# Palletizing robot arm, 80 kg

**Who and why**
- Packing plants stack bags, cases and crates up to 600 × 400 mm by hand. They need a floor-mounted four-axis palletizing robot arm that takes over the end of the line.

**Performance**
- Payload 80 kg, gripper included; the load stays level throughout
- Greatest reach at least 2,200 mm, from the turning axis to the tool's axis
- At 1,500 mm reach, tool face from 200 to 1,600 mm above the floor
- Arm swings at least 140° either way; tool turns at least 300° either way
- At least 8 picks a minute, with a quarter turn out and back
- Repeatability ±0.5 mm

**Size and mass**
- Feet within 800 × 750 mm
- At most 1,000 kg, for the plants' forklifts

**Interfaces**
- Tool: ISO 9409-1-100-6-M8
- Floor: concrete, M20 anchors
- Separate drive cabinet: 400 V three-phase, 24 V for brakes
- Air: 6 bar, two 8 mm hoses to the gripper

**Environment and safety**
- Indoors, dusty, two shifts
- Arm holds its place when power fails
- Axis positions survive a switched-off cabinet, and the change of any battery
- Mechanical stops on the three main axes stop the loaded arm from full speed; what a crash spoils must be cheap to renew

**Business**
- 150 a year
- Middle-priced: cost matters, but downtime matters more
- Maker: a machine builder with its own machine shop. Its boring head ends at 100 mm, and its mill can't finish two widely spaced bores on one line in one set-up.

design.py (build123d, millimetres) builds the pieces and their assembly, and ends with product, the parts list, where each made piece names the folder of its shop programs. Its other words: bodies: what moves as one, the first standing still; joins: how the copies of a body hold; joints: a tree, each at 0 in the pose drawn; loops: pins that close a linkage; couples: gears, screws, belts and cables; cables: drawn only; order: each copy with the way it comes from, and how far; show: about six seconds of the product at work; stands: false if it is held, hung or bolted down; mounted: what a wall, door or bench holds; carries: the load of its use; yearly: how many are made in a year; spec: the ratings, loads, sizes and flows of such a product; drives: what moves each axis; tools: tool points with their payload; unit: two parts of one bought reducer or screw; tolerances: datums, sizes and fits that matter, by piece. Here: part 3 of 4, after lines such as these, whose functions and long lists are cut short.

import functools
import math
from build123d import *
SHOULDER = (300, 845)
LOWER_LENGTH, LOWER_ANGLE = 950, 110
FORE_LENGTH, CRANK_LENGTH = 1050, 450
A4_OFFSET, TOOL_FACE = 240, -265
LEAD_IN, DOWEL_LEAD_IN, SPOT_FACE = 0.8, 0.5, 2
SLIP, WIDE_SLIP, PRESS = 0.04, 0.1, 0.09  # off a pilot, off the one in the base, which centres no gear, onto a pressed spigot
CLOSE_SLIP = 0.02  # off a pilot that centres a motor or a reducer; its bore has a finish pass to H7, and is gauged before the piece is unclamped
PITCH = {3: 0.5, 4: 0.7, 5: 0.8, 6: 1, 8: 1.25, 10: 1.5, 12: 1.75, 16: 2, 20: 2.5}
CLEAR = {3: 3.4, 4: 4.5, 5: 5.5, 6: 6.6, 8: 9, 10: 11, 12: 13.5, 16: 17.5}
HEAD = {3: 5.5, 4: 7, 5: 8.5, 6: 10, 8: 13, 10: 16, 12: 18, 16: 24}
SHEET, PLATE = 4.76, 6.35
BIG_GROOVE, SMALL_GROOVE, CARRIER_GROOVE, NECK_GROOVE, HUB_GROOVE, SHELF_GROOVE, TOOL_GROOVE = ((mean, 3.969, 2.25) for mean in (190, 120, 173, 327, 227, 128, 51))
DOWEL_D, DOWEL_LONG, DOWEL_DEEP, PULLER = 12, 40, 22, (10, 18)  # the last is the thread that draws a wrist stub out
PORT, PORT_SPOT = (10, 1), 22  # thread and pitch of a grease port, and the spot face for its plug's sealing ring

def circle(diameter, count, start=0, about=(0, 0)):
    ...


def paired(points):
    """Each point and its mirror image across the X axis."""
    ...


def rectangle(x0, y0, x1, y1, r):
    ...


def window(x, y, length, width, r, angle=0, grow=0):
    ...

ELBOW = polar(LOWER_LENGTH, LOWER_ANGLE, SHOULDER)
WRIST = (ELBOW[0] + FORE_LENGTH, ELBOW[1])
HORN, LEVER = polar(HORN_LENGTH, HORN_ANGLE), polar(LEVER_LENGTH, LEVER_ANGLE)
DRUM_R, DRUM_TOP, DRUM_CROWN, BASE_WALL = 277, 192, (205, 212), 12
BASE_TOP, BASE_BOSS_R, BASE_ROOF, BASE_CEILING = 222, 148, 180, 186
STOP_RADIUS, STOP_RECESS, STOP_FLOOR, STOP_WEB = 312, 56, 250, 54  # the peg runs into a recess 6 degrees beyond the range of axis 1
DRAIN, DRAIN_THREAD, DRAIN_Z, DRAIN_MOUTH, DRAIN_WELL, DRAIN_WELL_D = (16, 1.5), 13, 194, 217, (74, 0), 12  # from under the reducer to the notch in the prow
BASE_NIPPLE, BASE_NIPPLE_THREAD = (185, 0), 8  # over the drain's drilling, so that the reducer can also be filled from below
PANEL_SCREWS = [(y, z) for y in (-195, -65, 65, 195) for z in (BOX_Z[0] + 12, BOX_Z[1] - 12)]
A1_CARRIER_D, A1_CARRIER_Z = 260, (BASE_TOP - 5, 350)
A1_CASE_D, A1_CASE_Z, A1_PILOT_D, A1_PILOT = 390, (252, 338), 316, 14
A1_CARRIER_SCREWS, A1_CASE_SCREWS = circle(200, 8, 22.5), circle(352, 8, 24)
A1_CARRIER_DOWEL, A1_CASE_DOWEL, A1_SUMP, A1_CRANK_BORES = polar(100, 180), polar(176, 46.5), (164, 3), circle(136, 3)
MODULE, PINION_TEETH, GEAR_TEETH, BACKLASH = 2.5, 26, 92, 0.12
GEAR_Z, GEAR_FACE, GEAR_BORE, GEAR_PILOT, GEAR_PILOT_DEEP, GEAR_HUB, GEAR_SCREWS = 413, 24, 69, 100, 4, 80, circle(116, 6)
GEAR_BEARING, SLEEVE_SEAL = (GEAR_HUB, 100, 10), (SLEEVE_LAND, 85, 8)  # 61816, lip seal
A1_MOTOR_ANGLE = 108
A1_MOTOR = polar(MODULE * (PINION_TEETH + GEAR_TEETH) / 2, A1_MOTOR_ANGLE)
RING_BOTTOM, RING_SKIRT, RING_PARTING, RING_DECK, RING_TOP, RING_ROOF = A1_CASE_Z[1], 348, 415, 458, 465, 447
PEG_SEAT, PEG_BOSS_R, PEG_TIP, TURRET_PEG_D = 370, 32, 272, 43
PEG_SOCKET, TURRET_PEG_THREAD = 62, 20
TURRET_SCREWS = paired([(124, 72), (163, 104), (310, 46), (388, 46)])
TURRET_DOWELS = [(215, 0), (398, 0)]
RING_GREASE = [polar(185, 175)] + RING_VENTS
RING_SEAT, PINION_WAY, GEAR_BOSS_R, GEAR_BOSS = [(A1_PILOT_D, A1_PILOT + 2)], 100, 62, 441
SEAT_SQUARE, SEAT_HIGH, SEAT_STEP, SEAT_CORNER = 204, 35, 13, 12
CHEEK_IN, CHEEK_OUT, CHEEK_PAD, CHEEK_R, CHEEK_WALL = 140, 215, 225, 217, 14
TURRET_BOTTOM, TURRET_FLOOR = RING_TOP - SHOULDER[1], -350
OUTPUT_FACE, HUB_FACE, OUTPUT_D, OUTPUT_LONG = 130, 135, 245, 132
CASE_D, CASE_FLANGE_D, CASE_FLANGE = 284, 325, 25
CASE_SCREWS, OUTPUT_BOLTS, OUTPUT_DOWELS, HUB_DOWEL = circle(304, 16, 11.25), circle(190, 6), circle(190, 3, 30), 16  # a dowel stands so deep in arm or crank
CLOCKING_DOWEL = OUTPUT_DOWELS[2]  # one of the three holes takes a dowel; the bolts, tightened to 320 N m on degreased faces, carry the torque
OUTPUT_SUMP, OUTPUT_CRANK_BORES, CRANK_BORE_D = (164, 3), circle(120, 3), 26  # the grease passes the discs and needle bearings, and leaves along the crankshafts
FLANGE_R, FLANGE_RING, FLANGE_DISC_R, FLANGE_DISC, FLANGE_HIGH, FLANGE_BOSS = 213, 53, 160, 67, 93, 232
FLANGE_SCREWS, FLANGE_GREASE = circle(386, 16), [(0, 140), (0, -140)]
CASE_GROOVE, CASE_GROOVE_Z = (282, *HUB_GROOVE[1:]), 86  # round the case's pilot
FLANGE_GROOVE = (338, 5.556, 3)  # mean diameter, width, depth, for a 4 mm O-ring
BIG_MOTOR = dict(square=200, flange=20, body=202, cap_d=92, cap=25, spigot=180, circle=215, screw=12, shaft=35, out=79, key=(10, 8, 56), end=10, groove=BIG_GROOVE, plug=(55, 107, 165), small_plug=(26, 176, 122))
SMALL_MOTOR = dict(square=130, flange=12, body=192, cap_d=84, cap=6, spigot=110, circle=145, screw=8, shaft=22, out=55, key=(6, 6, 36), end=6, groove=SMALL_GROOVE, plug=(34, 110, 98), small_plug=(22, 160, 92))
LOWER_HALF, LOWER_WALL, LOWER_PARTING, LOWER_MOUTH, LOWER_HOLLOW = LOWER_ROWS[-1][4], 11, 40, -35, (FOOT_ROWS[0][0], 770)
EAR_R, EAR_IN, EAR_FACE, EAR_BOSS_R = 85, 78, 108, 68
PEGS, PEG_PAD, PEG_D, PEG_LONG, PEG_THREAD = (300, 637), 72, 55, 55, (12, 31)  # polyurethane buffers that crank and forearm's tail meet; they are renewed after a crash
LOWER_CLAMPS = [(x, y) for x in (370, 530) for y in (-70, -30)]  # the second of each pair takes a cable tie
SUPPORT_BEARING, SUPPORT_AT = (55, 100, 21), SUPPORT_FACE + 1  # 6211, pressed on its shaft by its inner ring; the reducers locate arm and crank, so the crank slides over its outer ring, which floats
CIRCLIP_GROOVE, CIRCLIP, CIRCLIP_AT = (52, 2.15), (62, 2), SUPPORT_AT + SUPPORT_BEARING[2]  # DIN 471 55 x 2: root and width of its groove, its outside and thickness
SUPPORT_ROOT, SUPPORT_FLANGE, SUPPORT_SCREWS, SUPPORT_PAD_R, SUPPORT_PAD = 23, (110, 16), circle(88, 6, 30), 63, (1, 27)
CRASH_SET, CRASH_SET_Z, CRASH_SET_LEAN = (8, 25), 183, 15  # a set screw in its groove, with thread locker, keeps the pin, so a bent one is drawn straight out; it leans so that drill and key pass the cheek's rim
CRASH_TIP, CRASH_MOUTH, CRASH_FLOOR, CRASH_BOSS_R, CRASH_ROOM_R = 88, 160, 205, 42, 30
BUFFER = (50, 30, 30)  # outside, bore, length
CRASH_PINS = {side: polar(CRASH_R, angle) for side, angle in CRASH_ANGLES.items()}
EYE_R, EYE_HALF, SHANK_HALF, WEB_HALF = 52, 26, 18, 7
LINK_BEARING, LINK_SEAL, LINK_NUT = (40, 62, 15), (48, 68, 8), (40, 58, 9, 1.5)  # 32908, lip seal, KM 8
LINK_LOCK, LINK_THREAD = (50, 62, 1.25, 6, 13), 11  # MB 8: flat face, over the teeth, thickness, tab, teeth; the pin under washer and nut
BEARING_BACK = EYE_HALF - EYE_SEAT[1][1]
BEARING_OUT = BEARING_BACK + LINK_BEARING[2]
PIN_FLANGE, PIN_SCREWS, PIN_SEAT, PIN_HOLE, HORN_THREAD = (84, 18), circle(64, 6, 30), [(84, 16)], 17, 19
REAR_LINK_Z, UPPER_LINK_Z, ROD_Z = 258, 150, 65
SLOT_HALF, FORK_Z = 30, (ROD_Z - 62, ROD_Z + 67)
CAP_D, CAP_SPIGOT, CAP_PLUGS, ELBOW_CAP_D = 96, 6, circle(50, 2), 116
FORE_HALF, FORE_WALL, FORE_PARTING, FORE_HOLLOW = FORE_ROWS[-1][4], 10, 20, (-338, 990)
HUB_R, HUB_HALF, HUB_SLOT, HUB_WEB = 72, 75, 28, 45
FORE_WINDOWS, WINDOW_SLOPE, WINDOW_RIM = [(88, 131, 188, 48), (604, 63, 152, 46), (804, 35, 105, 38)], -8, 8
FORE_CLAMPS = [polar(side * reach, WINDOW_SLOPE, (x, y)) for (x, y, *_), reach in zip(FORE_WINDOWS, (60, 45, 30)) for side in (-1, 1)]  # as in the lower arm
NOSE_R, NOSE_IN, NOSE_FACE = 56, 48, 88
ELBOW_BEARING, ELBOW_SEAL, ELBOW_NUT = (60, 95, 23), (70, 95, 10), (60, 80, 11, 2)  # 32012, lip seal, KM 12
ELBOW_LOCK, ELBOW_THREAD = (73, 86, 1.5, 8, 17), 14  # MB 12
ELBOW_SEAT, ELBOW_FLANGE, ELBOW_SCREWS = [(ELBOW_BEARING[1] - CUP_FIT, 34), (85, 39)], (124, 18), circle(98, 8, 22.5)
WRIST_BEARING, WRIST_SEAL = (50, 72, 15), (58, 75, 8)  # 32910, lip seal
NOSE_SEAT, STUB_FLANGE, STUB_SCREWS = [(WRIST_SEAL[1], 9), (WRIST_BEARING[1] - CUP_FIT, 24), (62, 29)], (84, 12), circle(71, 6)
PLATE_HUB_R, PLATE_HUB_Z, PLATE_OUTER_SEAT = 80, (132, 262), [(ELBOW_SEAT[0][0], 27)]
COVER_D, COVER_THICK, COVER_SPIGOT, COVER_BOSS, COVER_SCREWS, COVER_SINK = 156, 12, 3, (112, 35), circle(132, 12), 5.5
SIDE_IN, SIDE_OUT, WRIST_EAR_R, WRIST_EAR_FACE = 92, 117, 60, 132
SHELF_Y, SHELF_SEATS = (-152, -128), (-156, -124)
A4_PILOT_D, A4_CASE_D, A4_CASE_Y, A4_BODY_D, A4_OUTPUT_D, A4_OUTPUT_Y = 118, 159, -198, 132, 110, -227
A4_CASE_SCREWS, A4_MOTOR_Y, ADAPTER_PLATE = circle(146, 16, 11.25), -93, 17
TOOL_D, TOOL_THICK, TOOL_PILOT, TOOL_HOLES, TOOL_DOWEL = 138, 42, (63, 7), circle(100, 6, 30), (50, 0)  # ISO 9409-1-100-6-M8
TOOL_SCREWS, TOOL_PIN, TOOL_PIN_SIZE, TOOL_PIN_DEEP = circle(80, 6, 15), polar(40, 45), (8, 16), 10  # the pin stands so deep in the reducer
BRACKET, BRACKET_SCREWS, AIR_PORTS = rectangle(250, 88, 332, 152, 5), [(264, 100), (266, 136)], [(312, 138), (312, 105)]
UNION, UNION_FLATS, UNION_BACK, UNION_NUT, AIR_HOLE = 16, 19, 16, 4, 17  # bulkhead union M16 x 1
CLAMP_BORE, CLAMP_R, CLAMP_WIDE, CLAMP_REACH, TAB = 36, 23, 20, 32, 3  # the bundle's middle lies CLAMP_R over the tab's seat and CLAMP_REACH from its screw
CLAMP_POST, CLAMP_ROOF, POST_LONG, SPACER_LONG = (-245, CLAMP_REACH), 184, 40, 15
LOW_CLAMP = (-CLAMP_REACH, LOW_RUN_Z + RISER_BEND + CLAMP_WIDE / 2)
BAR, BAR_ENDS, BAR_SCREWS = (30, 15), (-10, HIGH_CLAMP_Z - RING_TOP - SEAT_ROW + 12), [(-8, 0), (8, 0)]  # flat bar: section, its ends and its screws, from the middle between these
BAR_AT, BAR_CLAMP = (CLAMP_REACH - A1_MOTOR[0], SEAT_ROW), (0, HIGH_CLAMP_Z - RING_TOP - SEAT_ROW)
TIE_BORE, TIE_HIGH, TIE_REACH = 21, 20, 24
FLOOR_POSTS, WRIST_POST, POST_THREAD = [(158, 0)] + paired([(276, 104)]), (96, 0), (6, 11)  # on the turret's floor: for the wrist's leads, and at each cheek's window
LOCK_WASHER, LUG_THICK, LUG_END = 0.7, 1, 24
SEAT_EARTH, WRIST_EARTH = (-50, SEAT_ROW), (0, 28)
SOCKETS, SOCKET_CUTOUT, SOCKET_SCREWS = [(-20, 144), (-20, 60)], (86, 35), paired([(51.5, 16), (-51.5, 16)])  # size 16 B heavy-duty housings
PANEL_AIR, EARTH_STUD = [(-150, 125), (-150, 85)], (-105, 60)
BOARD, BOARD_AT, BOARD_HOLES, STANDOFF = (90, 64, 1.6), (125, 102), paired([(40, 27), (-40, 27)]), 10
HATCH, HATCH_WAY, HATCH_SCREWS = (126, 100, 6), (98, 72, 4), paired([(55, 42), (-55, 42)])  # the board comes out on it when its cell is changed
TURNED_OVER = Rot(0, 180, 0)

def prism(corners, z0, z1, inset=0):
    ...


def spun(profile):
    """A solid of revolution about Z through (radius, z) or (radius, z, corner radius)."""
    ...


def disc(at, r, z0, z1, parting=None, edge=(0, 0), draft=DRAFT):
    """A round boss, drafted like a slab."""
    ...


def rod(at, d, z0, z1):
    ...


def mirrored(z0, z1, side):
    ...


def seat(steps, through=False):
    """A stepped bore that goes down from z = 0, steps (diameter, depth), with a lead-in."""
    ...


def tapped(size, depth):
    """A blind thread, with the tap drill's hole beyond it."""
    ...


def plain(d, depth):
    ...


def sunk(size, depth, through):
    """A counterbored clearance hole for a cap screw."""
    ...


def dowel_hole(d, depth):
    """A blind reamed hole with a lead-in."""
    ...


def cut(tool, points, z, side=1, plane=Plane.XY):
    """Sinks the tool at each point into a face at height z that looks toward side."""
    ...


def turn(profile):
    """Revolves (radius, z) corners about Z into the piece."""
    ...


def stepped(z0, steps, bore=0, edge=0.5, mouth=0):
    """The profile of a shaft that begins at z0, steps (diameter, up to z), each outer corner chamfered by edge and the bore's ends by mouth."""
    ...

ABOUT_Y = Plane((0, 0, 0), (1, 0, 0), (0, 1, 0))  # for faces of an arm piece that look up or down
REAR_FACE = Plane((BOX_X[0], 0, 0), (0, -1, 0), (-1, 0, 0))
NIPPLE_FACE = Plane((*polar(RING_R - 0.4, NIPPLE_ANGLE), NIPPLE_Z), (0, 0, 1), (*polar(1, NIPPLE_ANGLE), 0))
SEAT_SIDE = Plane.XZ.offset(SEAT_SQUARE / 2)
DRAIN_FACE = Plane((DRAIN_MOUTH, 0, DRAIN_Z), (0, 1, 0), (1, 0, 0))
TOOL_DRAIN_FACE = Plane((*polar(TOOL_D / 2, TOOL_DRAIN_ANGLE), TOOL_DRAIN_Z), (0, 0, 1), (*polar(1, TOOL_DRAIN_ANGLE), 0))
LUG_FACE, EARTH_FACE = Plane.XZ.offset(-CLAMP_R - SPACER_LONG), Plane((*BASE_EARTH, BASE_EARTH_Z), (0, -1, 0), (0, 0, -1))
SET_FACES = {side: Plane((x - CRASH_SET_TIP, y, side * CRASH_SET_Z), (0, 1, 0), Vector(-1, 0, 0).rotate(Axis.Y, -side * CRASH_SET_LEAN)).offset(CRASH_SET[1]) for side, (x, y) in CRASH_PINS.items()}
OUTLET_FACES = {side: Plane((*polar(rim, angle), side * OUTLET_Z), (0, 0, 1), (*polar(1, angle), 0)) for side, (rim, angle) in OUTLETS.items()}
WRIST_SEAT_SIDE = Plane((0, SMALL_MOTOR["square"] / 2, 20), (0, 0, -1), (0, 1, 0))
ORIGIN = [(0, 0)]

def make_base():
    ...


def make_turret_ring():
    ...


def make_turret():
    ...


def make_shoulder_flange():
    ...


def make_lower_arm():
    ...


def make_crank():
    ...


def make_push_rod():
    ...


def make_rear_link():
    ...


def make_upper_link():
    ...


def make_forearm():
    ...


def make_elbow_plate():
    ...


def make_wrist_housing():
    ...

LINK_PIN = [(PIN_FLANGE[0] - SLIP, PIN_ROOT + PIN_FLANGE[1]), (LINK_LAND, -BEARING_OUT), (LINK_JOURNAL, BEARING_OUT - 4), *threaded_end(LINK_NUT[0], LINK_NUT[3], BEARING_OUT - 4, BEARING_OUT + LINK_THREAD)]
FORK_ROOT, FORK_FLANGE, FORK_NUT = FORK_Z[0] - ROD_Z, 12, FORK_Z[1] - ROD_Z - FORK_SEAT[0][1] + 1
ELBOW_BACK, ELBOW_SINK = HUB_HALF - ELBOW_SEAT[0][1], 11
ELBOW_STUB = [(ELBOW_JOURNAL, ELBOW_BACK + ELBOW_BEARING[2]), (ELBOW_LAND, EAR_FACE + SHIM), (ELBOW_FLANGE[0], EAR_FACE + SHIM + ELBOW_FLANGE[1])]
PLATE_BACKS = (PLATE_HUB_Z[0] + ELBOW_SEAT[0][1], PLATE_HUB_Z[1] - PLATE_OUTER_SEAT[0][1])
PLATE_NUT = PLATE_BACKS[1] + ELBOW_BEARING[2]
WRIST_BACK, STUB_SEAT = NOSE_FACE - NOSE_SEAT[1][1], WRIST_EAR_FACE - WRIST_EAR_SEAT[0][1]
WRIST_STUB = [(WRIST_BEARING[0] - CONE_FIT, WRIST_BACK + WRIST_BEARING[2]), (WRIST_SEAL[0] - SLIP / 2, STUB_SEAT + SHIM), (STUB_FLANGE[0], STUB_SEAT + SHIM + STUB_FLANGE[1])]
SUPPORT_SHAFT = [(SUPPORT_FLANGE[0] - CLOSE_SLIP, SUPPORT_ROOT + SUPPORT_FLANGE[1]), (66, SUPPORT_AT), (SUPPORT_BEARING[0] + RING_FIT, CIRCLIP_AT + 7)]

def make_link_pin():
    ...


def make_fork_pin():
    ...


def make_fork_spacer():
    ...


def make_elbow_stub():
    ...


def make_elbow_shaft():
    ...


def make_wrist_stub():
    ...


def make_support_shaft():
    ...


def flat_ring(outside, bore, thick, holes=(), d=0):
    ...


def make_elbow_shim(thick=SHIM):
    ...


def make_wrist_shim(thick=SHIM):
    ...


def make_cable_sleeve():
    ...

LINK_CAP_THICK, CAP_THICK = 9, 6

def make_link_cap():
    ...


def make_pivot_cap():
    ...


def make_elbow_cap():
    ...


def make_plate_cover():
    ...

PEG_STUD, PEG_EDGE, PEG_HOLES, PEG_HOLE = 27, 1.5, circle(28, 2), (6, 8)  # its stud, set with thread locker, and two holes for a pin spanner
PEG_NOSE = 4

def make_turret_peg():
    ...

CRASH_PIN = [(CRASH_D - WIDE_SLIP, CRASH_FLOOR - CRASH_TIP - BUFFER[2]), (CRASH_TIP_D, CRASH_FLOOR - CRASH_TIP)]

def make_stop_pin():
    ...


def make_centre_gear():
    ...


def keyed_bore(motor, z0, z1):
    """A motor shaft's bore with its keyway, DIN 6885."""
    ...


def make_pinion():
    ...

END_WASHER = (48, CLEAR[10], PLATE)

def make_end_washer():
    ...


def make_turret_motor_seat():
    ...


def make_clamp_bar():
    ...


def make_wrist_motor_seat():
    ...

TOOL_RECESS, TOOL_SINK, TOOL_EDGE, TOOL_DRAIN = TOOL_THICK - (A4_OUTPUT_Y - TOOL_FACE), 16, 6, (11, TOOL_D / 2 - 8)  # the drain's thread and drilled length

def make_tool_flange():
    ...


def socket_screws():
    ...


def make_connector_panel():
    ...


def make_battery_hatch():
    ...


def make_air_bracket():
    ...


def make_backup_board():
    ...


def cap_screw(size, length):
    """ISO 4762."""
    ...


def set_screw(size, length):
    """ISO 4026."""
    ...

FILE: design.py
def make_grease_screw():
    """ISO 7380 M6 x 6."""
    with BuildPart() as screw:
        add(spun([(0, -6), (2.4, -6), (3, -5.4), (3, 0), (5.25, 0), (5.25, 1.6, 1.2), (2.3, 3.3), (0, 3.3)]))
        with BuildSketch(Plane.XY.offset(3.3)):
            RegularPolygon(2, 6, major_radius=False)
        extrude(amount=-2, mode=Mode.SUBTRACT)
    return screw.part


def make_grease_plug():
    """DIN 908, M10 x 1, on its sealing ring."""
    with BuildPart() as plug:
        turn(stepped(-7, [(PORT[0], 0), (14, 4)]))
        with BuildSketch(Plane.XY.offset(4)):
            RegularPolygon(2.5, 6, major_radius=False)
        extrude(amount=-5, mode=Mode.SUBTRACT)
    return plug.part


def drain_plug(size):
    """DIN 906; its taper thread seals by itself."""
    with BuildPart() as plug:
        turn(stepped(-8, [(size, 0)]))
        with BuildSketch():
            RegularPolygon(size / 4, 6, major_radius=False)
        extrude(amount=-4, mode=Mode.SUBTRACT)
    return plug.part


def grease_nipple(size, flats):
    """DIN 71412 A; its taper thread seals by itself."""
    with BuildPart() as nipple:
        with BuildSketch():
            RegularPolygon(flats / 2, 6, major_radius=False)
        extrude(amount=3)
        add(spun([(0, -5.5), (size / 2 - 0.6, -5.5), (size / 2, -4.9), (size / 2, 3), (2.4, 6), (3.3, 8.5, 1.5), (1.5, 11), (0, 11)]))
    return nipple.part


def dowel(d, length):
    with BuildPart() as pin:
        turn(stepped(0, [(d, length)], edge=1))
    return pin.part


BOARD_POST, CABLE_POST, CLAMP_SPACER = (3, STANDOFF, 5, 7), (6, POST_LONG, 8, 14), (6, SPACER_LONG, 8, 11)  # thread, length, stud, tapped depth


def hexagon_spacer(size, length, stud, depth):
    with BuildPart() as post:
        with BuildSketch():
            RegularPolygon(HEAD[size] / 2, 6, major_radius=False)
        extrude(amount=length)
        add(rod((0, 0), size, -stud, 0))
        add(rod((0, 0), size, length - depth, length), mode=Mode.SUBTRACT)
    return post.part


def make_cable_clamp():
    """A rubber-lined band round the bundle of axis 1, with a tab for one screw."""
    with BuildPart() as clamp:
        with BuildSketch(Plane.XZ) as band:
            with Locations((CLAMP_REACH, 0)):
                Rectangle(CLAMP_REACH + 9, TAB, align=(Align.MAX, Align.MIN))
            with Locations((CLAMP_REACH, CLAMP_R)):
                Circle(CLAMP_R)
                Circle(CLAMP_BORE / 2, mode=Mode.SUBTRACT)
        extrude(band.sketch, CLAMP_WIDE / 2, both=True)
        cut(plain(CLEAR[6], TAB), ORIGIN, TAB)
    return clamp.part


def make_cable_tie():
    """A screw-down mount with its tie drawn tight round leads that run along X."""
    with BuildPart() as tie:
        add(prism(rectangle(-8, -7, TIE_REACH + 8, 7, 4), 0, TAB))
        add(prism(window(TIE_REACH, 0, 11, 10, 1), TAB, TIE_HIGH - TIE_BORE / 2 - 0.3))
        with BuildSketch(Plane.YZ.offset(TIE_REACH)) as strap:
            with Locations((0, TIE_HIGH)):
                Circle(TIE_BORE / 2 + 1.5)
                Circle(TIE_BORE / 2, mode=Mode.SUBTRACT)
        extrude(strap.sketch, 3.8, both=True)
        cut(plain(CLEAR[6], TAB), ORIGIN, TAB)
    return tie.part


def make_earth_lug():
    """Ring terminal DIN 46234, 6 - 6."""
    with BuildPart() as lug:
        add([rod((0, 0), 11, 0, LUG_THICK), prism(rectangle(-3, 0, 3, LUG_END - 8, 0), 0, LUG_THICK), Plane.XZ * rod((0, 3.2), 6.2, -LUG_END, 10 - LUG_END)])
        add(Plane.XZ * rod((0, 3.2), 4, -LUG_END, 10 - LUG_END), mode=Mode.SUBTRACT)
        cut(plain(6.5, LUG_THICK), ORIGIN, LUG_THICK)
    return lug.part


def make_earth_nut():
    """ISO 4032, M6."""
    with BuildPart() as nut:
        with BuildSketch():
            RegularPolygon(5, 6, major_radius=False)
        extrude(amount=5.2)
        add(spun(stepped(0, [(11.6, 5.2)], 6, 0.7)), mode=Mode.INTERSECT)
    return nut.part


def raceway(bearing, z):
    bore, outside, wide = bearing
    return outside / 2 - (outside - bore) / 2 * (0.5 - 0.28 * z / wide)


def bearing_cup(bearing):
    """The outer ring of a tapered roller bearing; its back lies on z = 0."""
    _, outside, wide = bearing
    with BuildPart() as cup:
        turn([(raceway(bearing, 0), 0), (outside / 2 - 0.6, 0), (outside / 2, 0.6), (outside / 2, 0.8 * wide), (raceway(bearing, 0.8 * wide), 0.8 * wide)])
    return cup.part


def bearing_cone(bearing):
    """Its inner ring with the rollers."""
    bore, _, wide = bearing
    with BuildPart() as cone:
        turn([(bore / 2, 0.5), (raceway(bearing, 0.5) - 0.05, 0.5), (raceway(bearing, wide - 1.5) - 0.05, wide - 1.5), (bore / 2 + 5, wide - 1.5), (bore / 2 + 5, wide), (bore / 2 + 0.6, wide), (bore / 2, wide - 0.6)])
    return cone.part


def ball_ring(bearing, outer):
    """One ring of a ball bearing; the inner one is drawn with its balls."""
    bore, outside, wide = bearing
    split = (bore + outside) / 4
    with BuildPart() as ring:
        if outer:
            turn(stepped(0, [(outside, wide)], 2 * split + 3))
            add(Pos(0, 0, wide / 2) * Solid.make_torus(split, 0.3 * wide + 0.05), mode=Mode.SUBTRACT)
        else:
            turn(stepped(0, [(2 * split - 3, wide)], bore))
            add(Pos(0, 0, wide / 2) * Solid.make_torus(split, 0.3 * wide))
    return ring.part


def lip_seal(size):
    """DIN 3760; its closed side lies on z = 0."""
    r, outside, wide = size[0] / 2, size[1] / 2, size[2]
    with BuildPart() as seal:
        turn([(r + 1, 0), (outside - 0.5, 0), (outside, 0.5), (outside, wide), (outside - 2, wide), (outside - 2, 2), (r + 3, 2), (r + 3, wide - 1), (r + 1, wide - 1), (r - 0.2, wide - 3), (r + 1, wide - 5)])
    return seal.part


def shaft_nut(size, lock):
    """DIN 981."""
    bore, outside, wide, _ = size
    with BuildPart() as nut:
        turn([(bore / 2, 0), (lock[0] / 2, 0), (outside / 2, (outside - lock[0]) / 2 * math.tan(math.radians(30))), (outside / 2, wide), (bore / 2, wide)])
        with PolarLocations(outside / 2, 4):
            Box(5, 6, 3 * wide, mode=Mode.SUBTRACT)
    return nut.part


def lock_washer(nut, lock):
    """DIN 5406, with one tooth bent into the nut."""
    r, (flat, outside, thick, tab, teeth) = nut[0] / 2 + 0.1, lock
    rise, bent = (outside - flat) / 2 * math.tan(math.radians(25)), nut[1] / 2 - 2.3
    with BuildPart() as washer:
        turn([(r, 0), (flat / 2, 0), (outside / 2, rise), (outside / 2, rise + thick), (flat / 2, thick), (r, thick)])
        with PolarLocations(outside / 2, teeth, 180 / teeth):
            Box(outside - flat - 1, math.pi * flat / teeth - tab + 1, 20, mode=Mode.SUBTRACT)
        add([prism(rectangle(r - 2.6, -tab / 2, r + 1, tab / 2, 0), 0, thick), prism(rectangle(bent, -2.5, bent + thick, 2.5, 0), thick, thick + 5)])
    return washer.part


def make_support_circlip():
    """DIN 471, with the two eyes for its pliers."""
    (outside, thick), root = CIRCLIP, CIRCLIP_GROOVE[0]
    with BuildPart() as clip:
        with BuildSketch():
            Circle(outside / 2)
            with Locations(*paired([(root / 2 + 3.6, 5)])):
                Circle(3.6)
                Circle(1.25, mode=Mode.SUBTRACT)
            Circle(root / 2, mode=Mode.SUBTRACT)
            Rectangle(outside, 4, align=(Align.MIN, Align.CENTER), mode=Mode.SUBTRACT)
        extrude(amount=thick)
    return clip.part


def o_ring(size, cord):
    """In its groove, under z = 0."""
    with BuildPart() as ring:
        with Locations((0, 0, -size[2] / 2)):
            Torus(size[0] / 2, cord / 2)
    return ring.part


def make_buffer():
    """It is stretched over the tip of a stop pin."""
    outside, bore, long = BUFFER
    with BuildPart() as buffer:
        turn(stepped(0, [(outside, long)], bore, 1))
    return buffer.part


def make_arm_peg():
    """A stop buffer, bonded to a steel plate whose stud is set with thread locker."""
    with BuildPart() as buffer:
        turn(stepped(-PEG_STUD, [(PEG_THREAD[0], 0), (PEG_D, PEG_LONG)])[:-3] + [(PEG_D / 2, PEG_LONG), (0, PEG_LONG)])
        fillet(edges().sort_by(Axis.Z)[-1], PEG_NOSE)
    return buffer.part


def rotor_profile(motor, gap=0):
    """Shaft, magnets, brake disc and encoder disc."""
    k, long = motor["square"] / 200, motor["body"]
    steps = [(motor["shaft"], -5), (motor["shaft"] + 5, 0.14 * long), (104 * k, 0.7 * long), (30 * k, 0.82 * long), (120 * k, 0.86 * long), (16 * k, 0.94 * long), (50 * k, 0.96 * long)]
    profile, z = [(0, -motor["out"])], -motor["out"]
    for i, (d, top) in enumerate(steps):
        top += gap if i == len(steps) - 1 or steps[i + 1][0] < d else -gap
        profile += [(d / 2 + gap, z), (d / 2 + gap, top)]
        z = top
    return profile + [(0, z)]


def motor_case(motor):
    """z = 0 is the mounting face, the shaft points down, and both plugs point toward -Y."""
    square, half = motor["square"], motor["square"] / 2
    flute = motor["circle"] / 2 / math.sqrt(2) - 1.5 * motor["screw"]
    with BuildPart() as case:
        with BuildSketch() as flange:
            Rectangle(square, square)
            chamfer(flange.vertices(), 0.08 * square)
        extrude(amount=motor["flange"])
        with BuildSketch() as body:
            Rectangle(square - 2, square - 2)
            with GridLocations(2 * flute + square, 2 * flute + square, 2, 2):
                RectangleRounded(square, square, 1.6 * motor["screw"], mode=Mode.SUBTRACT)
            fillet([v for v in body.vertices() if max(abs(v.X), abs(v.Y)) > half - 2], 4)
        extrude(amount=motor["body"])
        add(disc((0, 0), motor["cap_d"] / 2, motor["body"], motor["body"] + motor["cap"], edge=(0, 4)))
        add(rod((0, 0), motor["spigot"] - CLOSE_SLIP, -4, 0))
        add([Plane.XZ * disc((0, z), d / 2, half - 5, reach, edge=(0, 3), draft=0) for d, z, reach in (motor["plug"], motor["small_plug"])])
        add(spun(rotor_profile(motor, 0.3)), mode=Mode.SUBTRACT)
        cut(plain(CLEAR[motor["screw"]], motor["flange"]), circle(motor["circle"], 4, 45), motor["flange"])
    return case.part


def key_shape(motor):
    width, high, long = motor["key"]
    return Plane.YZ * prism(window(0, 6 + long / 2 - motor["out"], width, long, width / 2 - 0.05), motor["shaft"] / 2 - 0.6 * high, motor["shaft"] / 2 + 0.4 * high)


def motor_rotor(motor):
    """The shaft comes with its key, DIN 6885, and a thread in its end."""
    with BuildPart() as rotor:
        turn(rotor_profile(motor))
        add(key_shape(motor))
        cut(tapped(motor["end"], 2.2 * motor["end"]), ORIGIN, -motor["out"], -1)
    return rotor.part


def main_bearings(r, heights, grow=0):
    """Two rows of balls between a reducer's case and its carrier."""
    return [Pos(0, 0, z) * Solid.make_torus(r, ball + grow) for z, ball in heights]


A1_BALLS, SHOULDER_BALLS, WRIST_BALLS = [(256, 10), (332, 10)], [(30, 8), (108, 8)], [(-212, 4), (-170, 4)]


def dowel_way(length, reamed):
    """A hole that a dowel is driven through; only its far end is reamed."""
    return seat([(DOWEL_D + 1, length - reamed), (DOWEL_D, length)], through=True)


def make_turret_reducer_case():
    low, high = A1_CASE_Z
    with BuildPart() as case:
        turn(stepped(low - 20, [(A1_PILOT_D, low), (A1_CASE_D, high), (A1_PILOT_D - CLOSE_SLIP, high + A1_PILOT)], A1_CARRIER_D + 1, 1.5))
        add(main_bearings(A1_CARRIER_D / 2, A1_BALLS, 0.1), mode=Mode.SUBTRACT)
        cut(plain(CLEAR[16], high - low), A1_CASE_SCREWS, high)
        cut(dowel_way(high - low, DOWEL_LONG / 2), [A1_CASE_DOWEL], low, -1)
    return case.part


def make_turret_reducer_carrier():
    with BuildPart() as carrier:
        turn(stepped(A1_CARRIER_Z[0], [(A1_CARRIER_D - WIDE_SLIP, A1_CARRIER_Z[1])], 76, 1))
        add(main_bearings(A1_CARRIER_D / 2, A1_BALLS))
        add(rod((0, 0), GEAR_PILOT + 1, 280, A1_CARRIER_Z[1]), mode=Mode.SUBTRACT)
        cut(seat([A1_SUMP]), ORIGIN, A1_CARRIER_Z[0], -1)
        cut(plain(CRANK_BORE_D, A1_CARRIER_Z[1] - A1_CARRIER_Z[0]), A1_CRANK_BORES, A1_CARRIER_Z[1])
        cut(tapped(16, 32), A1_CARRIER_SCREWS, A1_CARRIER_Z[0], -1)
        cut(dowel_hole(DOWEL_D, DOWEL_DEEP), [A1_CARRIER_DOWEL], A1_CARRIER_Z[0], -1)
    return carrier.part


def make_turret_reducer_input():
    with BuildPart() as sleeve:
        turn(stepped(280.5, [(GEAR_PILOT, GEAR_Z - 16), (134, GEAR_Z), (GEAR_PILOT - SLIP, GEAR_Z + 3)], 76))
        cut(plain(8, 16), GEAR_SCREWS, GEAR_Z)
    return sleeve.part


PAD_ABOVE_OUTPUT = CHEEK_PAD - OUTPUT_FACE
BIG_SHAFT_END = PAD_ABOVE_OUTPUT + FLANGE_HIGH - BIG_MOTOR["out"]
SMALL_SHAFT_END = A4_MOTOR_Y - SMALL_MOTOR["out"]
OUTPUT_BOLT_SEAT = OUTPUT_LONG - 17

def make_shoulder_reducer_case():
    with BuildPart() as case:
        turn(stepped(12, [(CASE_D - CLOSE_SLIP, PAD_ABOVE_OUTPUT), (CASE_FLANGE_D - CLOSE_SLIP, PAD_ABOVE_OUTPUT + CASE_FLANGE), (CASE_D - 6, OUTPUT_LONG - 6)], OUTPUT_D + 1, 1))
        add(main_bearings(OUTPUT_D / 2, SHOULDER_BALLS, 0.1), mode=Mode.SUBTRACT)
        add(spun([(CASE_D / 2 + r, CASE_GROOVE_Z + side * CASE_GROOVE[1] / 2) for r, side in ((1, 1), (-CASE_GROOVE[2], 1), (-CASE_GROOVE[2], -1), (1, -1))]), mode=Mode.SUBTRACT)
        cut(plain(CLEAR[12], CASE_FLANGE), CASE_SCREWS, PAD_ABOVE_OUTPUT + CASE_FLANGE)
    return case.part


def make_shoulder_reducer_output():
    with BuildPart() as carrier:
        turn(stepped(0, [(OUTPUT_D - CLOSE_SLIP, OUTPUT_LONG)], edge=1))
        add(main_bearings(OUTPUT_D / 2, SHOULDER_BALLS))
        cut(seat([(58, OUTPUT_LONG - BIG_SHAFT_END + 10), (37, OUTPUT_LONG - BIG_SHAFT_END + 60)]), ORIGIN, OUTPUT_LONG)
        cut(seat([OUTPUT_SUMP]), ORIGIN, 0, -1)
        cut(plain(CRANK_BORE_D, OUTPUT_LONG), OUTPUT_CRANK_BORES, OUTPUT_LONG)
        cut(sunk(16, OUTPUT_LONG - OUTPUT_BOLT_SEAT, OUTPUT_LONG), OUTPUT_BOLTS, OUTPUT_LONG)
        cut(dowel_way(OUTPUT_LONG, DOWEL_LONG - HUB_DOWEL), OUTPUT_DOWELS, OUTPUT_LONG)
    return carrier.part


def input_gear(motor, pinion, long, hub):
    """A reducer's sun pinion, bored for the motor; z = 0 is the end of the motor's shaft."""
    deep = motor["out"] - 10
    with BuildPart() as gear:
        turn(stepped(-long, [(pinion, -6), (hub, deep)], CLEAR[motor["end"]]))
        add(keyed_bore(motor, 0, deep), mode=Mode.SUBTRACT)
    return gear.part


BIG_INPUT, SMALL_INPUT = (35, 44, 54), (20, 25, 36)  # pinion diameter, its reach beyond the motor's shaft, hub diameter


def make_wrist_reducer_case():
    with BuildPart() as case:
        turn(stepped(TOOL_FACE + TOOL_THICK + 1, [(A4_BODY_D, A4_CASE_Y), (A4_CASE_D, SHELF_SEATS[0]), (A4_PILOT_D - CLOSE_SLIP, SHELF_SEATS[0] + 8)], A4_OUTPUT_D + 1, 0.8))
        add(main_bearings(A4_OUTPUT_D / 2, WRIST_BALLS, 0.1), mode=Mode.SUBTRACT)
        cut(plain(CLEAR[6], SHELF_SEATS[0] - A4_CASE_Y), A4_CASE_SCREWS, SHELF_SEATS[0])
    return case.part


def make_wrist_reducer_output():
    top = SHELF_SEATS[0] + 6
    with BuildPart() as carrier:
        turn(stepped(A4_OUTPUT_Y, [(A4_OUTPUT_D - CLOSE_SLIP, top)]))
        add(main_bearings(A4_OUTPUT_D / 2, WRIST_BALLS))
        cut(seat([(40, top - SMALL_SHAFT_END + 8), (22, top - A4_OUTPUT_Y)], through=True), ORIGIN, top)
        cut(tapped(8, 18), TOOL_SCREWS, A4_OUTPUT_Y, -1)
        cut(dowel_hole(TOOL_PIN_SIZE[0], TOOL_PIN_DEEP), [TOOL_PIN], A4_OUTPUT_Y, -1)
    return carrier.part


def make_air_fitting():
    """Push-in bulkhead union for 8 mm hose."""
    with BuildPart() as fitting:
        with BuildSketch():
            RegularPolygon(UNION_FLATS / 2, 6, major_radius=False)
        extrude(amount=8)
        turn(stepped(-UNION_BACK, [(UNION, 12), (13, 15)]))
        Cylinder(4, 40, mode=Mode.SUBTRACT)
    return fitting.part


def make_union_nut():
    with BuildPart() as nut:
        with BuildSketch():
            RegularPolygon(UNION_FLATS / 2, 6, major_radius=False)
            Circle(UNION / 2, mode=Mode.SUBTRACT)
        extrude(amount=UNION_NUT)
    return nut.part


def make_socket():
    """Bulkhead housing with its insert, and a locking lever at each end."""
    with BuildPart() as housing:
        add([prism(window(0, 0, 113, 43, 4), 0, 4), prism(window(0, 0, 93, 41, 5), 4, 29), prism(window(0, 0, SOCKET_CUTOUT[0] - 2, SOCKET_CUTOUT[1] - 2, 3), -18, 0)])
        for end in (1, -1):
            add([Plane.XZ * rod((end * 32, 18), 8, -28, 28), prism(window(end * 64, 0, 5, 57, 1), 34, 48)])
            add([Plane.XZ * prism(window(end * 47, 30, 52, 13, 6, end * 37), *mirrored(24, 27.5, side)) for side in (1, -1)])
        add(prism(window(0, 0, 80, 30, 3), 14, 30), mode=Mode.SUBTRACT)
        cut(plain(CLEAR[4], 4), SOCKET_SCREWS, 4)
    return housing.part


# ================================================================ where everything stands

def in_plane(point, angle=0):
    """The frame of an arm piece: its origin at that point of the middle plane, its X at that angle."""
    return Plane.XZ.location * Location((*point, 0), angle)


def level(z):
    return Pos(0, 0, z)


def spots(frame, points, z, side=1):
    """Frames at points of a face at height z that looks toward side."""
    return [frame * Pos(x, y, z) * (Pos() if side > 0 else TURNED_OVER) for x, y in points]


def both(frame, z, way=1):
    """Frames at z and -z that look outward, or inward."""
    return spots(frame, ORIGIN, z, way) + spots(frame, ORIGIN, -z, -way)


def shifted(a, b):
    return a[0] + b[0], a[1] + b[1]


FLOOR = Pos()
TURRET, LOWER, FORE, HAND = in_plane(SHOULDER), in_plane(SHOULDER, LOWER_ANGLE), in_plane(ELBOW), in_plane(WRIST)
HORN_PIN, PLATE_REAR_PIN, PLATE_FRONT_PIN, WRIST_PIN = shifted(SHOULDER, HORN), shifted(ELBOW, HORN), shifted(ELBOW, LEVER), shifted(WRIST, LEVER)
CRANK_PIN, TAIL_PIN = shifted(SHOULDER, (-CRANK_LENGTH, 0)), shifted(ELBOW, (-CRANK_LENGTH, 0))
LINK_PIVOTS = [in_plane(HORN_PIN) * level(REAR_LINK_Z), in_plane(PLATE_REAR_PIN) * level(REAR_LINK_Z), in_plane(PLATE_FRONT_PIN) * level(UPPER_LINK_Z) * TURNED_OVER, in_plane(WRIST_PIN) * level(UPPER_LINK_Z)]
FORK_PIVOTS = [in_plane(CRANK_PIN) * level(ROD_Z), in_plane(TAIL_PIN) * level(ROD_Z)]
LINK_CAPS = [pivot * Rot(0, 0, angle) * level(EYE_HALF) for pivot, angle in zip(LINK_PIVOTS, (LOWER_ANGLE, LOWER_ANGLE, 90, 90))]
CHEEKS, OUTPUTS = both(TURRET, OUTPUT_FACE), [TURRET * level(OUTPUT_FACE), LOWER * TURNED_OVER * level(OUTPUT_FACE)]  # axis 3, axis 2
FLANGES = both(TURRET, CHEEK_PAD)
STOP_PINS = [place for side, at in CRASH_PINS.items() for place in spots(TURRET, [at], side * CRASH_FLOOR, -side)]
A1_SEAT = Pos(*A1_MOTOR, RING_TOP)
A4 = Pos(WRIST[0] + A4_OFFSET, 0, WRIST[1])
BIG_MOTORS = [flange * level(FLANGE_HIGH) for flange in FLANGES] + [A1_SEAT * level(SEAT_HIGH) * Rot(0, 0, -90)]  # axes 3, 2 and 1
A4_MOTOR = A4 * level(A4_MOTOR_Y) * Rot(0, 0, -90)
PINION_TURN = Pos(*A1_MOTOR, 0) * Rot(0, 0, A1_MOTOR_ANGLE + 180)
GEAR_TURN = Rot(0, 0, A1_MOTOR_ANGLE + 180 / GEAR_TEETH)
BIG_ROTORS = BIG_MOTORS[:2] + [PINION_TURN * level(RING_TOP + SEAT_HIGH)]
PANEL_FACE = REAR_FACE.location * level(SHEET)
PLATE_BEARINGS = [FORE * level(PLATE_BACKS[0]) * TURNED_OVER, FORE * level(PLATE_BACKS[1])]
LUG_SPACER, BAR_SEAT = LUG_FACE.location * Pos(*LOW_CLAMP), A1_SEAT * SEAT_SIDE.location * Pos(*BAR_AT)
BUNDLE_CLAMPS = [Plane((*CLAMP_POST, CLAMP_ROOF - POST_LONG), (0, -1, 0), (0, 0, -1)).location, BAR_SEAT * Location((*BAR_CLAMP, BAR[1]), 180), LUG_SPACER * level(SPACER_LONG)]
TURRET_FLOOR_Z = SHOULDER[1] + TURRET_FLOOR - 1
TIE_POSTS = [place * Rot(0, 0, angle) for place, angle in zip(spots(FLOOR, FLOOR_POSTS, TURRET_FLOOR_Z), (0, 90, -90))] + spots(HAND, [WRIST_POST], SIDE_IN, -1)
POST_TIES = [post * level(POST_LONG) for post in TIE_POSTS]
LOWER_TIES = spots(LOWER, LOWER_CLAMPS[1::2], LOWER_WALL - LOWER_HALF)
FORE_TIES = [place * Rot(0, 0, 180 + WINDOW_SLOPE) for place in spots(FORE, FORE_CLAMPS[1::2], FORE_WALL - FORE_HALF)]
A4_SEAT, HATCH_SEAT = A4 * level(SHELF_SEATS[1]), PANEL_FACE * Pos(*BOARD_AT)
EARTHS = spots(PANEL_FACE, [EARTH_STUD], -SHEET, -1) + [A1_SEAT * SEAT_SIDE.location * Pos(*SEAT_EARTH), A4_SEAT * WRIST_SEAT_SIDE.location * Pos(*WRIST_EARTH), EARTH_FACE.location]
UNIONS = spots(PANEL_FACE, PANEL_AIR, 0) + spots(HAND, AIR_PORTS, SIDE_IN)
NUT_SEATS = [pivot * level(BEARING_OUT) for pivot in LINK_PIVOTS] + [pivot * level(FORK_NUT) for pivot in FORK_PIVOTS]
ELBOW_AXIS = LOWER * Pos(LOWER_LENGTH, 0)

SCREWS = {  # name: size, length. Class 12.9, set with thread locker, and with sealant where a hole reaches the grease. Where a head bears on aluminium, it is tightened to 200 MPa under it
    "Carrier screw": (16, 55), "Neck screw": (16, 110), "Centre gear screw": (8, 30), "Turret screw": (16, 55), "Turret motor screw": (12, 70), "Pinion screw": (10, 30),
    "Case screw": (12, 45), "Output bolt": (16, 140), "Foot bolt": (16, 160), "Flange screw": (16, 75), "Shoulder motor screw": (12, 40), "Input gear screw": (10, 60), "Support screw": (10, 35),
    "Bar screw": (6, 25), "Elbow bolt": (16, 200), "Elbow screw": (10, 30), "Link pin screw": (8, 25), "Fork pin screw": (8, 25), "Cover screw": (5, 16), "Stub screw": (6, 30),
    "Wrist case screw": (6, 55), "Wrist motor screw": (8, 60), "Wrist gear screw": (6, 35), "Tool flange screw": (8, 35), "Bracket screw": (6, 12), "Panel screw": (6, 12),
    "Socket screw": (4, 8), "Board screw": (3, 6), "Earth stud": (6, 16), "Earth screw": (6, 12), "Hatch screw": (4, 10), "Clamp screw": (6, 12)}


def screws(name, places):
    return [place * cap_screw(*SCREWS[name]) for place in places]


def copies(shape, places):
    return [place * shape for place in places]


if __name__ == "__main__":
    link_bearings = [place for pivot in LINK_PIVOTS + FORK_PIVOTS for place in both(pivot, BEARING_BACK)]
    elbow_bearings = both(FORE, ELBOW_BACK) + PLATE_BEARINGS
    dowels = (spots(FLOOR, TURRET_DOWELS, RING_TOP - DOWEL_LONG / 2) + [pin for output in OUTPUTS for pin in spots(output, [CLOCKING_DOWEL], -HUB_DOWEL)]
              + spots(FLOOR, [A1_CARRIER_DOWEL], A1_CARRIER_Z[0] - DOWEL_LONG / 2) + spots(FLOOR, [A1_CASE_DOWEL], RING_BOTTOM - DOWEL_LONG / 2))
    assembly = Compound(children=[
        FLOOR * make_base(),  # Base-1
        DRAIN_FACE.location * drain_plug(DRAIN[0]),  # Drain plug-1
        FLOOR * make_cable_sleeve(),  # Cable sleeve-1
        REAR_FACE.location * make_connector_panel(),  # Connector panel-1
        *screws("Panel screw", spots(PANEL_FACE, PANEL_SCREWS, 0)),  # Panel screw
        *screws("Earth stud", spots(PANEL_FACE, [EARTH_STUD], 0)),  # Earth stud
        *copies(flat_ring(11, 6.4, LOCK_WASHER), EARTHS),  # Earth lock washer
        *copies(make_earth_lug(), [place * level(LOCK_WASHER) for place in EARTHS]),  # Earth lug
        EARTHS[0] * level(LOCK_WASHER + LUG_THICK) * make_earth_nut(),  # Earth nut-1
        *screws("Earth screw", [place * level(LOCK_WASHER + LUG_THICK) for place in EARTHS[1:]]),  # Earth screw
        *copies(hexagon_spacer(*CABLE_POST), spots(FLOOR, [CLAMP_POST], CLAMP_ROOF, -1) + TIE_POSTS),  # Clamp post
        LUG_SPACER * hexagon_spacer(*CLAMP_SPACER),  # Clamp spacer-1
        BAR_SEAT * make_clamp_bar(),  # Clamp bar-1
        *screws("Bar screw", spots(BAR_SEAT, BAR_SCREWS, BAR[1])),  # Bar screw
        *copies(make_cable_clamp(), BUNDLE_CLAMPS),  # Cable clamp
        *copies(make_cable_tie(), LOWER_TIES + FORE_TIES + POST_TIES),  # Cable tie
        *screws("Clamp screw", [place * level(TAB) for place in BUNDLE_CLAMPS[:2] + LOWER_TIES + FORE_TIES + POST_TIES + BUNDLE_CLAMPS[2:]]),  # Clamp screw
        PANEL_FACE * Pos(*SOCKETS[0]) * make_socket(),  # Power socket-1
        PANEL_FACE * Pos(*SOCKETS[1]) * make_socket(),  # Signal socket-1
        *screws("Socket screw", spots(PANEL_FACE, socket_screws(), 4)),  # Socket screw
        *copies(make_air_fitting(), UNIONS),  # Air fitting
        *copies(make_union_nut(), [union * level(-SHEET) * TURNED_OVER for union in UNIONS]),  # Union nut
        HATCH_SEAT * make_battery_hatch(),  # Battery hatch-1
        *screws("Hatch screw", spots(HATCH_SEAT, HATCH_SCREWS, SHEET)),  # Hatch screw
        *copies(hexagon_spacer(*BOARD_POST), spots(HATCH_SEAT, BOARD_HOLES, 0, -1)),  # Standoff
        *copies(make_backup_board(), spots(HATCH_SEAT, ORIGIN, -STANDOFF, -1)),  # Backup board
        *screws("Board screw", spots(HATCH_SEAT, BOARD_HOLES, -STANDOFF - BOARD[2], -1)),  # Board screw
        *copies(o_ring(SMALL_GROOVE, 3), [A1_SEAT * TURNED_OVER, A4_MOTOR, A4_SEAT * TURNED_OVER]),  # Seat O-ring
        level(A1_CARRIER_Z[0]) * o_ring(CARRIER_GROOVE, 3),  # Carrier O-ring-1
        level(RING_BOTTOM) * TURNED_OVER * o_ring(NECK_GROOVE, 3),  # Neck O-ring-1
        *copies(o_ring(HUB_GROOVE, 3), OUTPUTS),  # Hub O-ring
        *copies(o_ring(CASE_GROOVE, 3), [cheek * level(CASE_GROOVE_Z + CASE_GROOVE[2] / 2) for cheek in CHEEKS]),  # Case O-ring
        A4 * level(SHELF_SEATS[0]) * TURNED_OVER * o_ring(SHELF_GROOVE, 3),  # Shelf O-ring-1
        A4 * level(A4_OUTPUT_Y) * o_ring(TOOL_GROOVE, 3),  # Tool O-ring-1
        *copies(o_ring(BIG_GROOVE, 3), BIG_MOTORS),  # Motor O-ring
        FLOOR * make_turret_reducer_carrier(),  # Turret reducer carrier-1
        FLOOR * make_turret_reducer_case(),  # Turret reducer case-1
        GEAR_TURN * make_turret_reducer_input(),  # Turret reducer input-1
        *screws("Carrier screw", spots(FLOOR, A1_CARRIER_SCREWS, BASE_CEILING + SPOT_FACE, -1)),  # Carrier screw
        *screws("Neck screw", spots(FLOOR, A1_CASE_SCREWS, A1_CASE_Z[0], -1)),  # Neck screw
        GEAR_TURN * level(GEAR_Z) * make_centre_gear(),  # Centre gear-1
        *screws("Centre gear screw", spots(GEAR_TURN, GEAR_SCREWS, GEAR_Z + GEAR_FACE - 9)),  # Centre gear screw
        level(GEAR_BOSS) * ball_ring(GEAR_BEARING, False),  # Gear bearing inner-1
        level(GEAR_BOSS) * ball_ring(GEAR_BEARING, True),  # Gear bearing outer-1
        level(RING_TOP) * TURNED_OVER * lip_seal(SLEEVE_SEAL),  # Sleeve seal-1
        FLOOR * make_turret_ring(),  # Turret ring-1
        *copies(make_turret_peg(), spots(FLOOR, [(STOP_RADIUS, 0)], PEG_SEAT + PEG_SOCKET, -1)),  # Turret peg
        *copies(dowel(DOWEL_D, DOWEL_LONG), dowels),  # Dowel
        TURRET * make_turret(),  # Turret-1
        *screws("Turret screw", spots(FLOOR, TURRET_SCREWS, TURRET_FLOOR_Z)),  # Turret screw
        *copies(make_stop_pin(), STOP_PINS),  # Stop pin
        *copies(set_screw(*CRASH_SET), [TURRET * face.location for face in SET_FACES.values()]),  # Stop screw
        *copies(make_buffer(), [pin * level(CRASH_PIN[0][1]) for pin in STOP_PINS]),  # Buffer
        A1_SEAT * make_turret_motor_seat(),  # Turret motor seat-1
        *copies(motor_case(BIG_MOTOR), BIG_MOTORS),  # Main motor
        *copies(motor_rotor(BIG_MOTOR), BIG_ROTORS),  # Main motor shaft
        *screws("Turret motor screw", spots(BIG_MOTORS[2], circle(BIG_MOTOR["circle"], 4, 45), BIG_MOTOR["flange"])),  # Turret motor screw
        PINION_TURN * level(GEAR_Z) * make_pinion(),  # Pinion-1
        PINION_TURN * level(GEAR_Z - END_WASHER[2]) * make_end_washer(),  # End washer-1
        *screws("Pinion screw", spots(PINION_TURN, ORIGIN, GEAR_Z - END_WASHER[2], -1)),  # Pinion screw
        CHEEKS[0] * make_shoulder_reducer_case(),  # Crank reducer case-1
        OUTPUTS[0] * make_shoulder_reducer_output(),  # Crank reducer output-1
        CHEEKS[0] * level(BIG_SHAFT_END) * input_gear(BIG_MOTOR, *BIG_INPUT),  # Crank reducer input-1
        CHEEKS[1] * make_shoulder_reducer_case(),  # Arm reducer case-1
        OUTPUTS[1] * make_shoulder_reducer_output(),  # Arm reducer output-1
        CHEEKS[1] * level(BIG_SHAFT_END) * input_gear(BIG_MOTOR, *BIG_INPUT),  # Arm reducer input-1
        *screws("Input gear screw", [place for cheek in CHEEKS for place in spots(cheek, ORIGIN, BIG_SHAFT_END - BIG_INPUT[1], -1)]),  # Input gear screw
        *screws("Case screw", [place for flange in FLANGES for place in spots(flange, CASE_SCREWS, CASE_FLANGE)]),  # Case screw
        *screws("Output bolt", spots(OUTPUTS[0], OUTPUT_BOLTS, OUTPUT_BOLT_SEAT)),  # Output bolt
        *screws("Foot bolt", spots(OUTPUTS[1], OUTPUT_BOLTS, OUTPUT_BOLT_SEAT)),  # Foot bolt
        *copies(make_shoulder_flange(), FLANGES),  # Shoulder flange
        *copies(o_ring(FLANGE_GROOVE, 4), [flange * TURNED_OVER for flange in FLANGES]),  # Flange O-ring
        *screws("Flange screw", [place for flange in FLANGES for place in spots(flange, FLANGE_SCREWS, FLANGE_RING - SPOT_FACE)]),  # Flange screw
        *screws("Shoulder motor screw", [place for motor in BIG_MOTORS[:2] for place in spots(motor, circle(BIG_MOTOR["circle"], 4, 45), BIG_MOTOR["flange"])]),  # Shoulder motor screw
        *copies(make_grease_plug(), [place for flange in FLANGES for place in spots(flange, FLANGE_GREASE, FLANGE_DISC - SPOT_FACE)] + spots(FLOOR, RING_GREASE, RING_DECK - SPOT_FACE)),  # Grease plug
        *copies(grease_nipple(PORT[0], 11), [NIPPLE_FACE.location, Pos(*BASE_NIPPLE, DRUM_CROWN[1])]),  # Grease nipple
        LOWER * make_lower_arm(),  # Lower arm-1
        *copies(make_arm_peg(), spots(LOWER * ABOUT_Y.location, [(x, -LOWER_PARTING) for x in PEGS], PEG_PAD)),  # Arm peg
        LOWER * make_support_shaft(),  # Support shaft-1
        *screws("Support screw", spots(LOWER, SUPPORT_SCREWS, SUPPORT_SHAFT[0][1])),  # Support screw
        TURRET * make_crank(),  # Crank-1
        TURRET * level(SUPPORT_AT) * ball_ring(SUPPORT_BEARING, False),  # Support bearing inner-1
        TURRET * level(SUPPORT_AT) * ball_ring(SUPPORT_BEARING, True),  # Support bearing outer-1
        LOWER * level(CIRCLIP_AT) * make_support_circlip(),  # Support circlip-1
        *copies(drain_plug(PORT[0]), [link * OUTLET_FACES[side].location * level(-0.5) for link, side in ((TURRET, 1), (LOWER, -1))]),  # Outlet plug
        FORE * make_forearm(),  # Forearm-1
        *copies(make_elbow_shim(), both(ELBOW_AXIS, EAR_FACE)),  # Elbow shim
        ELBOW_AXIS * make_elbow_shaft(),  # Elbow shaft-1
        ELBOW_AXIS * TURNED_OVER * make_elbow_stub(),  # Elbow stub-1
        *screws("Elbow screw", [place for side in (1, -1) for place in spots(ELBOW_AXIS, ELBOW_SCREWS, side * (ELBOW_STUB[-1][1] - ELBOW_SINK), side)]),  # Elbow screw
        *screws("Elbow bolt", spots(ELBOW_AXIS, ORIGIN, -ELBOW_STUB[-1][1], -1)),  # Elbow bolt
        *copies(bearing_cup(ELBOW_BEARING), elbow_bearings),  # Elbow cup
        *copies(bearing_cone(ELBOW_BEARING), elbow_bearings),  # Elbow cone
        *copies(lip_seal(ELBOW_SEAL), both(FORE, HUB_HALF, -1) + [FORE * level(PLATE_HUB_Z[0])]),  # Elbow seal
        ELBOW_AXIS * level(PLATE_NUT) * lock_washer(ELBOW_NUT, ELBOW_LOCK),  # Elbow lock washer-1
        ELBOW_AXIS * level(PLATE_NUT + ELBOW_LOCK[2]) * shaft_nut(ELBOW_NUT, ELBOW_LOCK),  # Elbow nut-1
        FORE * make_elbow_plate(),  # Elbow plate-1
        FORE * level(PLATE_HUB_Z[1]) * make_plate_cover(),  # Plate cover-1
        *screws("Cover screw", spots(FORE, COVER_SCREWS, PLATE_HUB_Z[1] + COVER_THICK - COVER_SINK)),  # Cover screw
        FORE * level(PLATE_HUB_Z[1] + COVER_BOSS[1]) * make_elbow_cap(),  # Elbow cap-1
        in_plane(CRANK_PIN, LOWER_ANGLE) * level(ROD_Z) * make_push_rod(),  # Push rod-1
        in_plane(HORN_PIN, LOWER_ANGLE) * level(REAR_LINK_Z) * make_rear_link(),  # Rear link-1
        in_plane(PLATE_FRONT_PIN) * level(UPPER_LINK_Z) * make_upper_link(),  # Upper link-1

        *copies(make_link_pin(), LINK_PIVOTS),  # Link pin
        *screws("Link pin screw", [place for pivot in LINK_PIVOTS for place in spots(pivot, PIN_SCREWS, LINK_PIN[0][1] - 9)]),  # Link pin screw
        *copies(make_fork_pin(), FORK_PIVOTS),  # Fork pin
        *screws("Fork pin screw", [place for pivot in FORK_PIVOTS for place in spots(pivot, PIN_SCREWS, FORK_ROOT - FORK_FLANGE, -1)]),  # Fork pin screw
        *copies(make_fork_spacer(), FORK_PIVOTS),  # Fork spacer
        *copies(bearing_cup(LINK_BEARING), link_bearings),  # Link cup
        *copies(bearing_cone(LINK_BEARING), link_bearings),  # Link cone
        *copies(lip_seal(LINK_SEAL), [pivot * level(-EYE_HALF) for pivot in LINK_PIVOTS] + [place for pivot in FORK_PIVOTS for place in both(pivot, EYE_HALF, -1)]),  # Link seal
        *copies(lock_washer(LINK_NUT, LINK_LOCK), NUT_SEATS),  # Link lock washer
        *copies(shaft_nut(LINK_NUT, LINK_LOCK), [place * level(LINK_LOCK[2]) for place in NUT_SEATS]),  # Link nut
        *copies(make_link_cap(), LINK_CAPS),  # Link cap
        *copies(make_grease_screw(), [place for cover in LINK_CAPS for place in spots(cover, CAP_PLUGS, LINK_CAP_THICK)]),  # Grease screw
        *copies(make_pivot_cap(), [pivot * level(FORK_Z[1] - ROD_Z) for pivot in FORK_PIVOTS] + both(HAND, WRIST_EAR_FACE)),  # Pivot cap
        HAND * make_wrist_housing(),  # Wrist housing-1
        *copies(make_wrist_shim(), both(HAND, STUB_SEAT)),  # Wrist shim
        *copies(make_wrist_stub(), both(HAND, 0)),  # Wrist stub
        *screws("Stub screw", [place for side in (1, -1) for place in spots(HAND, STUB_SCREWS, side * WRIST_STUB[-1][1], side)]),  # Stub screw
        *copies(bearing_cup(WRIST_BEARING), both(HAND, WRIST_BACK)),  # Wrist cup
        *copies(bearing_cone(WRIST_BEARING), both(HAND, WRIST_BACK)),  # Wrist cone
        *copies(lip_seal(WRIST_SEAL), both(HAND, NOSE_FACE, -1)),  # Wrist seal
        HAND * level(SIDE_IN - SHEET) * make_air_bracket(),  # Air bracket-1
        *screws("Bracket screw", spots(HAND, BRACKET_SCREWS, SIDE_IN - SHEET, -1)),  # Bracket screw
        A4_SEAT * make_wrist_motor_seat(),  # Wrist motor seat-1
        A4_SEAT * WRIST_SEAT_SIDE.location * grease_nipple(6, 7),  # Wrist nipple-1
        A4_MOTOR * motor_case(SMALL_MOTOR),  # Wrist motor-1
        A4_MOTOR * motor_rotor(SMALL_MOTOR),  # Wrist motor shaft-1
        *screws("Wrist motor screw", spots(A4_MOTOR, circle(SMALL_MOTOR["circle"], 4, 45), SMALL_MOTOR["flange"])),  # Wrist motor screw
        A4 * make_wrist_reducer_case(),  # Wrist reducer case-1
        A4 * make_wrist_reducer_output(),  # Wrist reducer output-1
        A4_MOTOR * level(-SMALL_MOTOR["out"]) * input_gear(SMALL_MOTOR, *SMALL_INPUT),  # Wrist reducer input-1
        *screws("Wrist gear screw", spots(A4, ORIGIN, SMALL_SHAFT_END - SMALL_INPUT[1], -1)),  # Wrist gear screw
        *screws("Wrist case screw", spots(A4, A4_CASE_SCREWS, A4_CASE_Y, -1)),  # Wrist case screw
        A4 * level(TOOL_FACE) * make_tool_flange(),  # Tool flange-1
        A4 * Pos(*TOOL_PIN, A4_OUTPUT_Y + TOOL_PIN_DEEP - TOOL_PIN_SIZE[1]) * dowel(*TOOL_PIN_SIZE),  # Tool pin-1
        A4 * level(TOOL_FACE) * TOOL_DRAIN_FACE.location * level(-0.5) * drain_plug(PORT[0]),  # Wrist drain plug-1
        *screws("Tool flange screw", spots(A4, TOOL_SCREWS, TOOL_FACE + TOOL_SINK, -1)),  # Tool flange screw
    ])


# ================================================================ the product

def named(piece, *numbers):
    return [f"{piece}-{k}" for k in numbers]


def run(piece, first, last):
    return named(piece, *range(first, last + 1))


def made(folder, material, finish, **more):
    return {"folder": folder, "material": material, "finish": finish, **more}


def bought(name, finish, grams, material="steel", **more):
    return {"bought": name, "finish": finish, "grams": grams, "material": material, **more}


def thread(d, points, z0, z1, pitch=None, male=False):
    return [{"male": male, "d": d, "pitch": pitch or PITCH[d], "from": [x, y, z0], "to": [x, y, z1]} for x, y in points]


def nut_thread(steps, nut):
    return thread(nut[0], ORIGIN, steps[-1][1], steps[-2][1], nut[3], True)


def bought_spacer(size, length, stud, depth, grams):
    return bought(f"hexagon spacer M{size} x {length}, male and female", "nickel", grams, "brass", threads=thread(size, ORIGIN, 0, -stud, male=True) + thread(size, ORIGIN, length, length - depth))


def shaft_thread(motor):
    return thread(motor["end"], ORIGIN, -motor["out"], 2.2 * motor["end"] - motor["out"])


IRON, CAST_ALUMINIUM, ALUMINIUM, SHAFT_STEEL, STEEL, GEAR_STEEL = "ductile iron", "aluminium A356", "aluminium 6061-T6", "alloy steel 42CrMo4", "steel C45", "case-hardening steel 16MnCr5"
MILD_STEEL, SHIM_STEEL = "mild steel S235", "steel DC01"
YELLOW, BLACK_PAINT, BLACKENED = "#ffd800 paint", "#141414 paint", "blackened steel"
MAIN_MOTOR = "AC servo motor 400 V 5.5 kW, 26 N m, 3000 rpm at most, with thermal protector, 24 V brake and multi-turn absolute encoder"
WRIST_MOTOR = "AC servo motor 400 V 1.5 kW, 7.2 N m, 3000 rpm at most, with thermal protector, 24 V brake and multi-turn absolute encoder"
TURRET_REDUCER = "hollow cycloidal reducer RV-260C type, 34.86:1, 2550 N m, with main bearings and seals"
A1_RATIO, A2_RATIO, A3_RATIO, A4_RATIO = 34.86, 171, 141, 41
ARM_REDUCER, CRANK_REDUCER = (f"cycloidal reducer RV-320E type, {ratio}:1, 3540 N m at 10 rpm, 3140 at 15, with main bearings and seals" for ratio in (A2_RATIO, A3_RATIO))
WRIST_REDUCER = f"cycloidal reducer RV-42N type, {A4_RATIO}:1, 410 N m, with main bearings and seals"
# The aluminium castings come from the foundry solution treated and aged to T6, and are machined so
# Fresh grease goes in at one end of each reducer and drives the old out at the other; at the shoulder, in by a flange's upper plug and out by the plug in the hub of arm or crank.
# The pivots of push rod, elbow and wrist are packed for life. Grease is not among the pieces

PIECES = {
    "Base": made("base", IRON, YELLOW), "Turret ring": made("turret_ring", IRON, YELLOW), "Turret": made("turret", IRON, YELLOW), "Crank": made("crank", IRON, YELLOW),
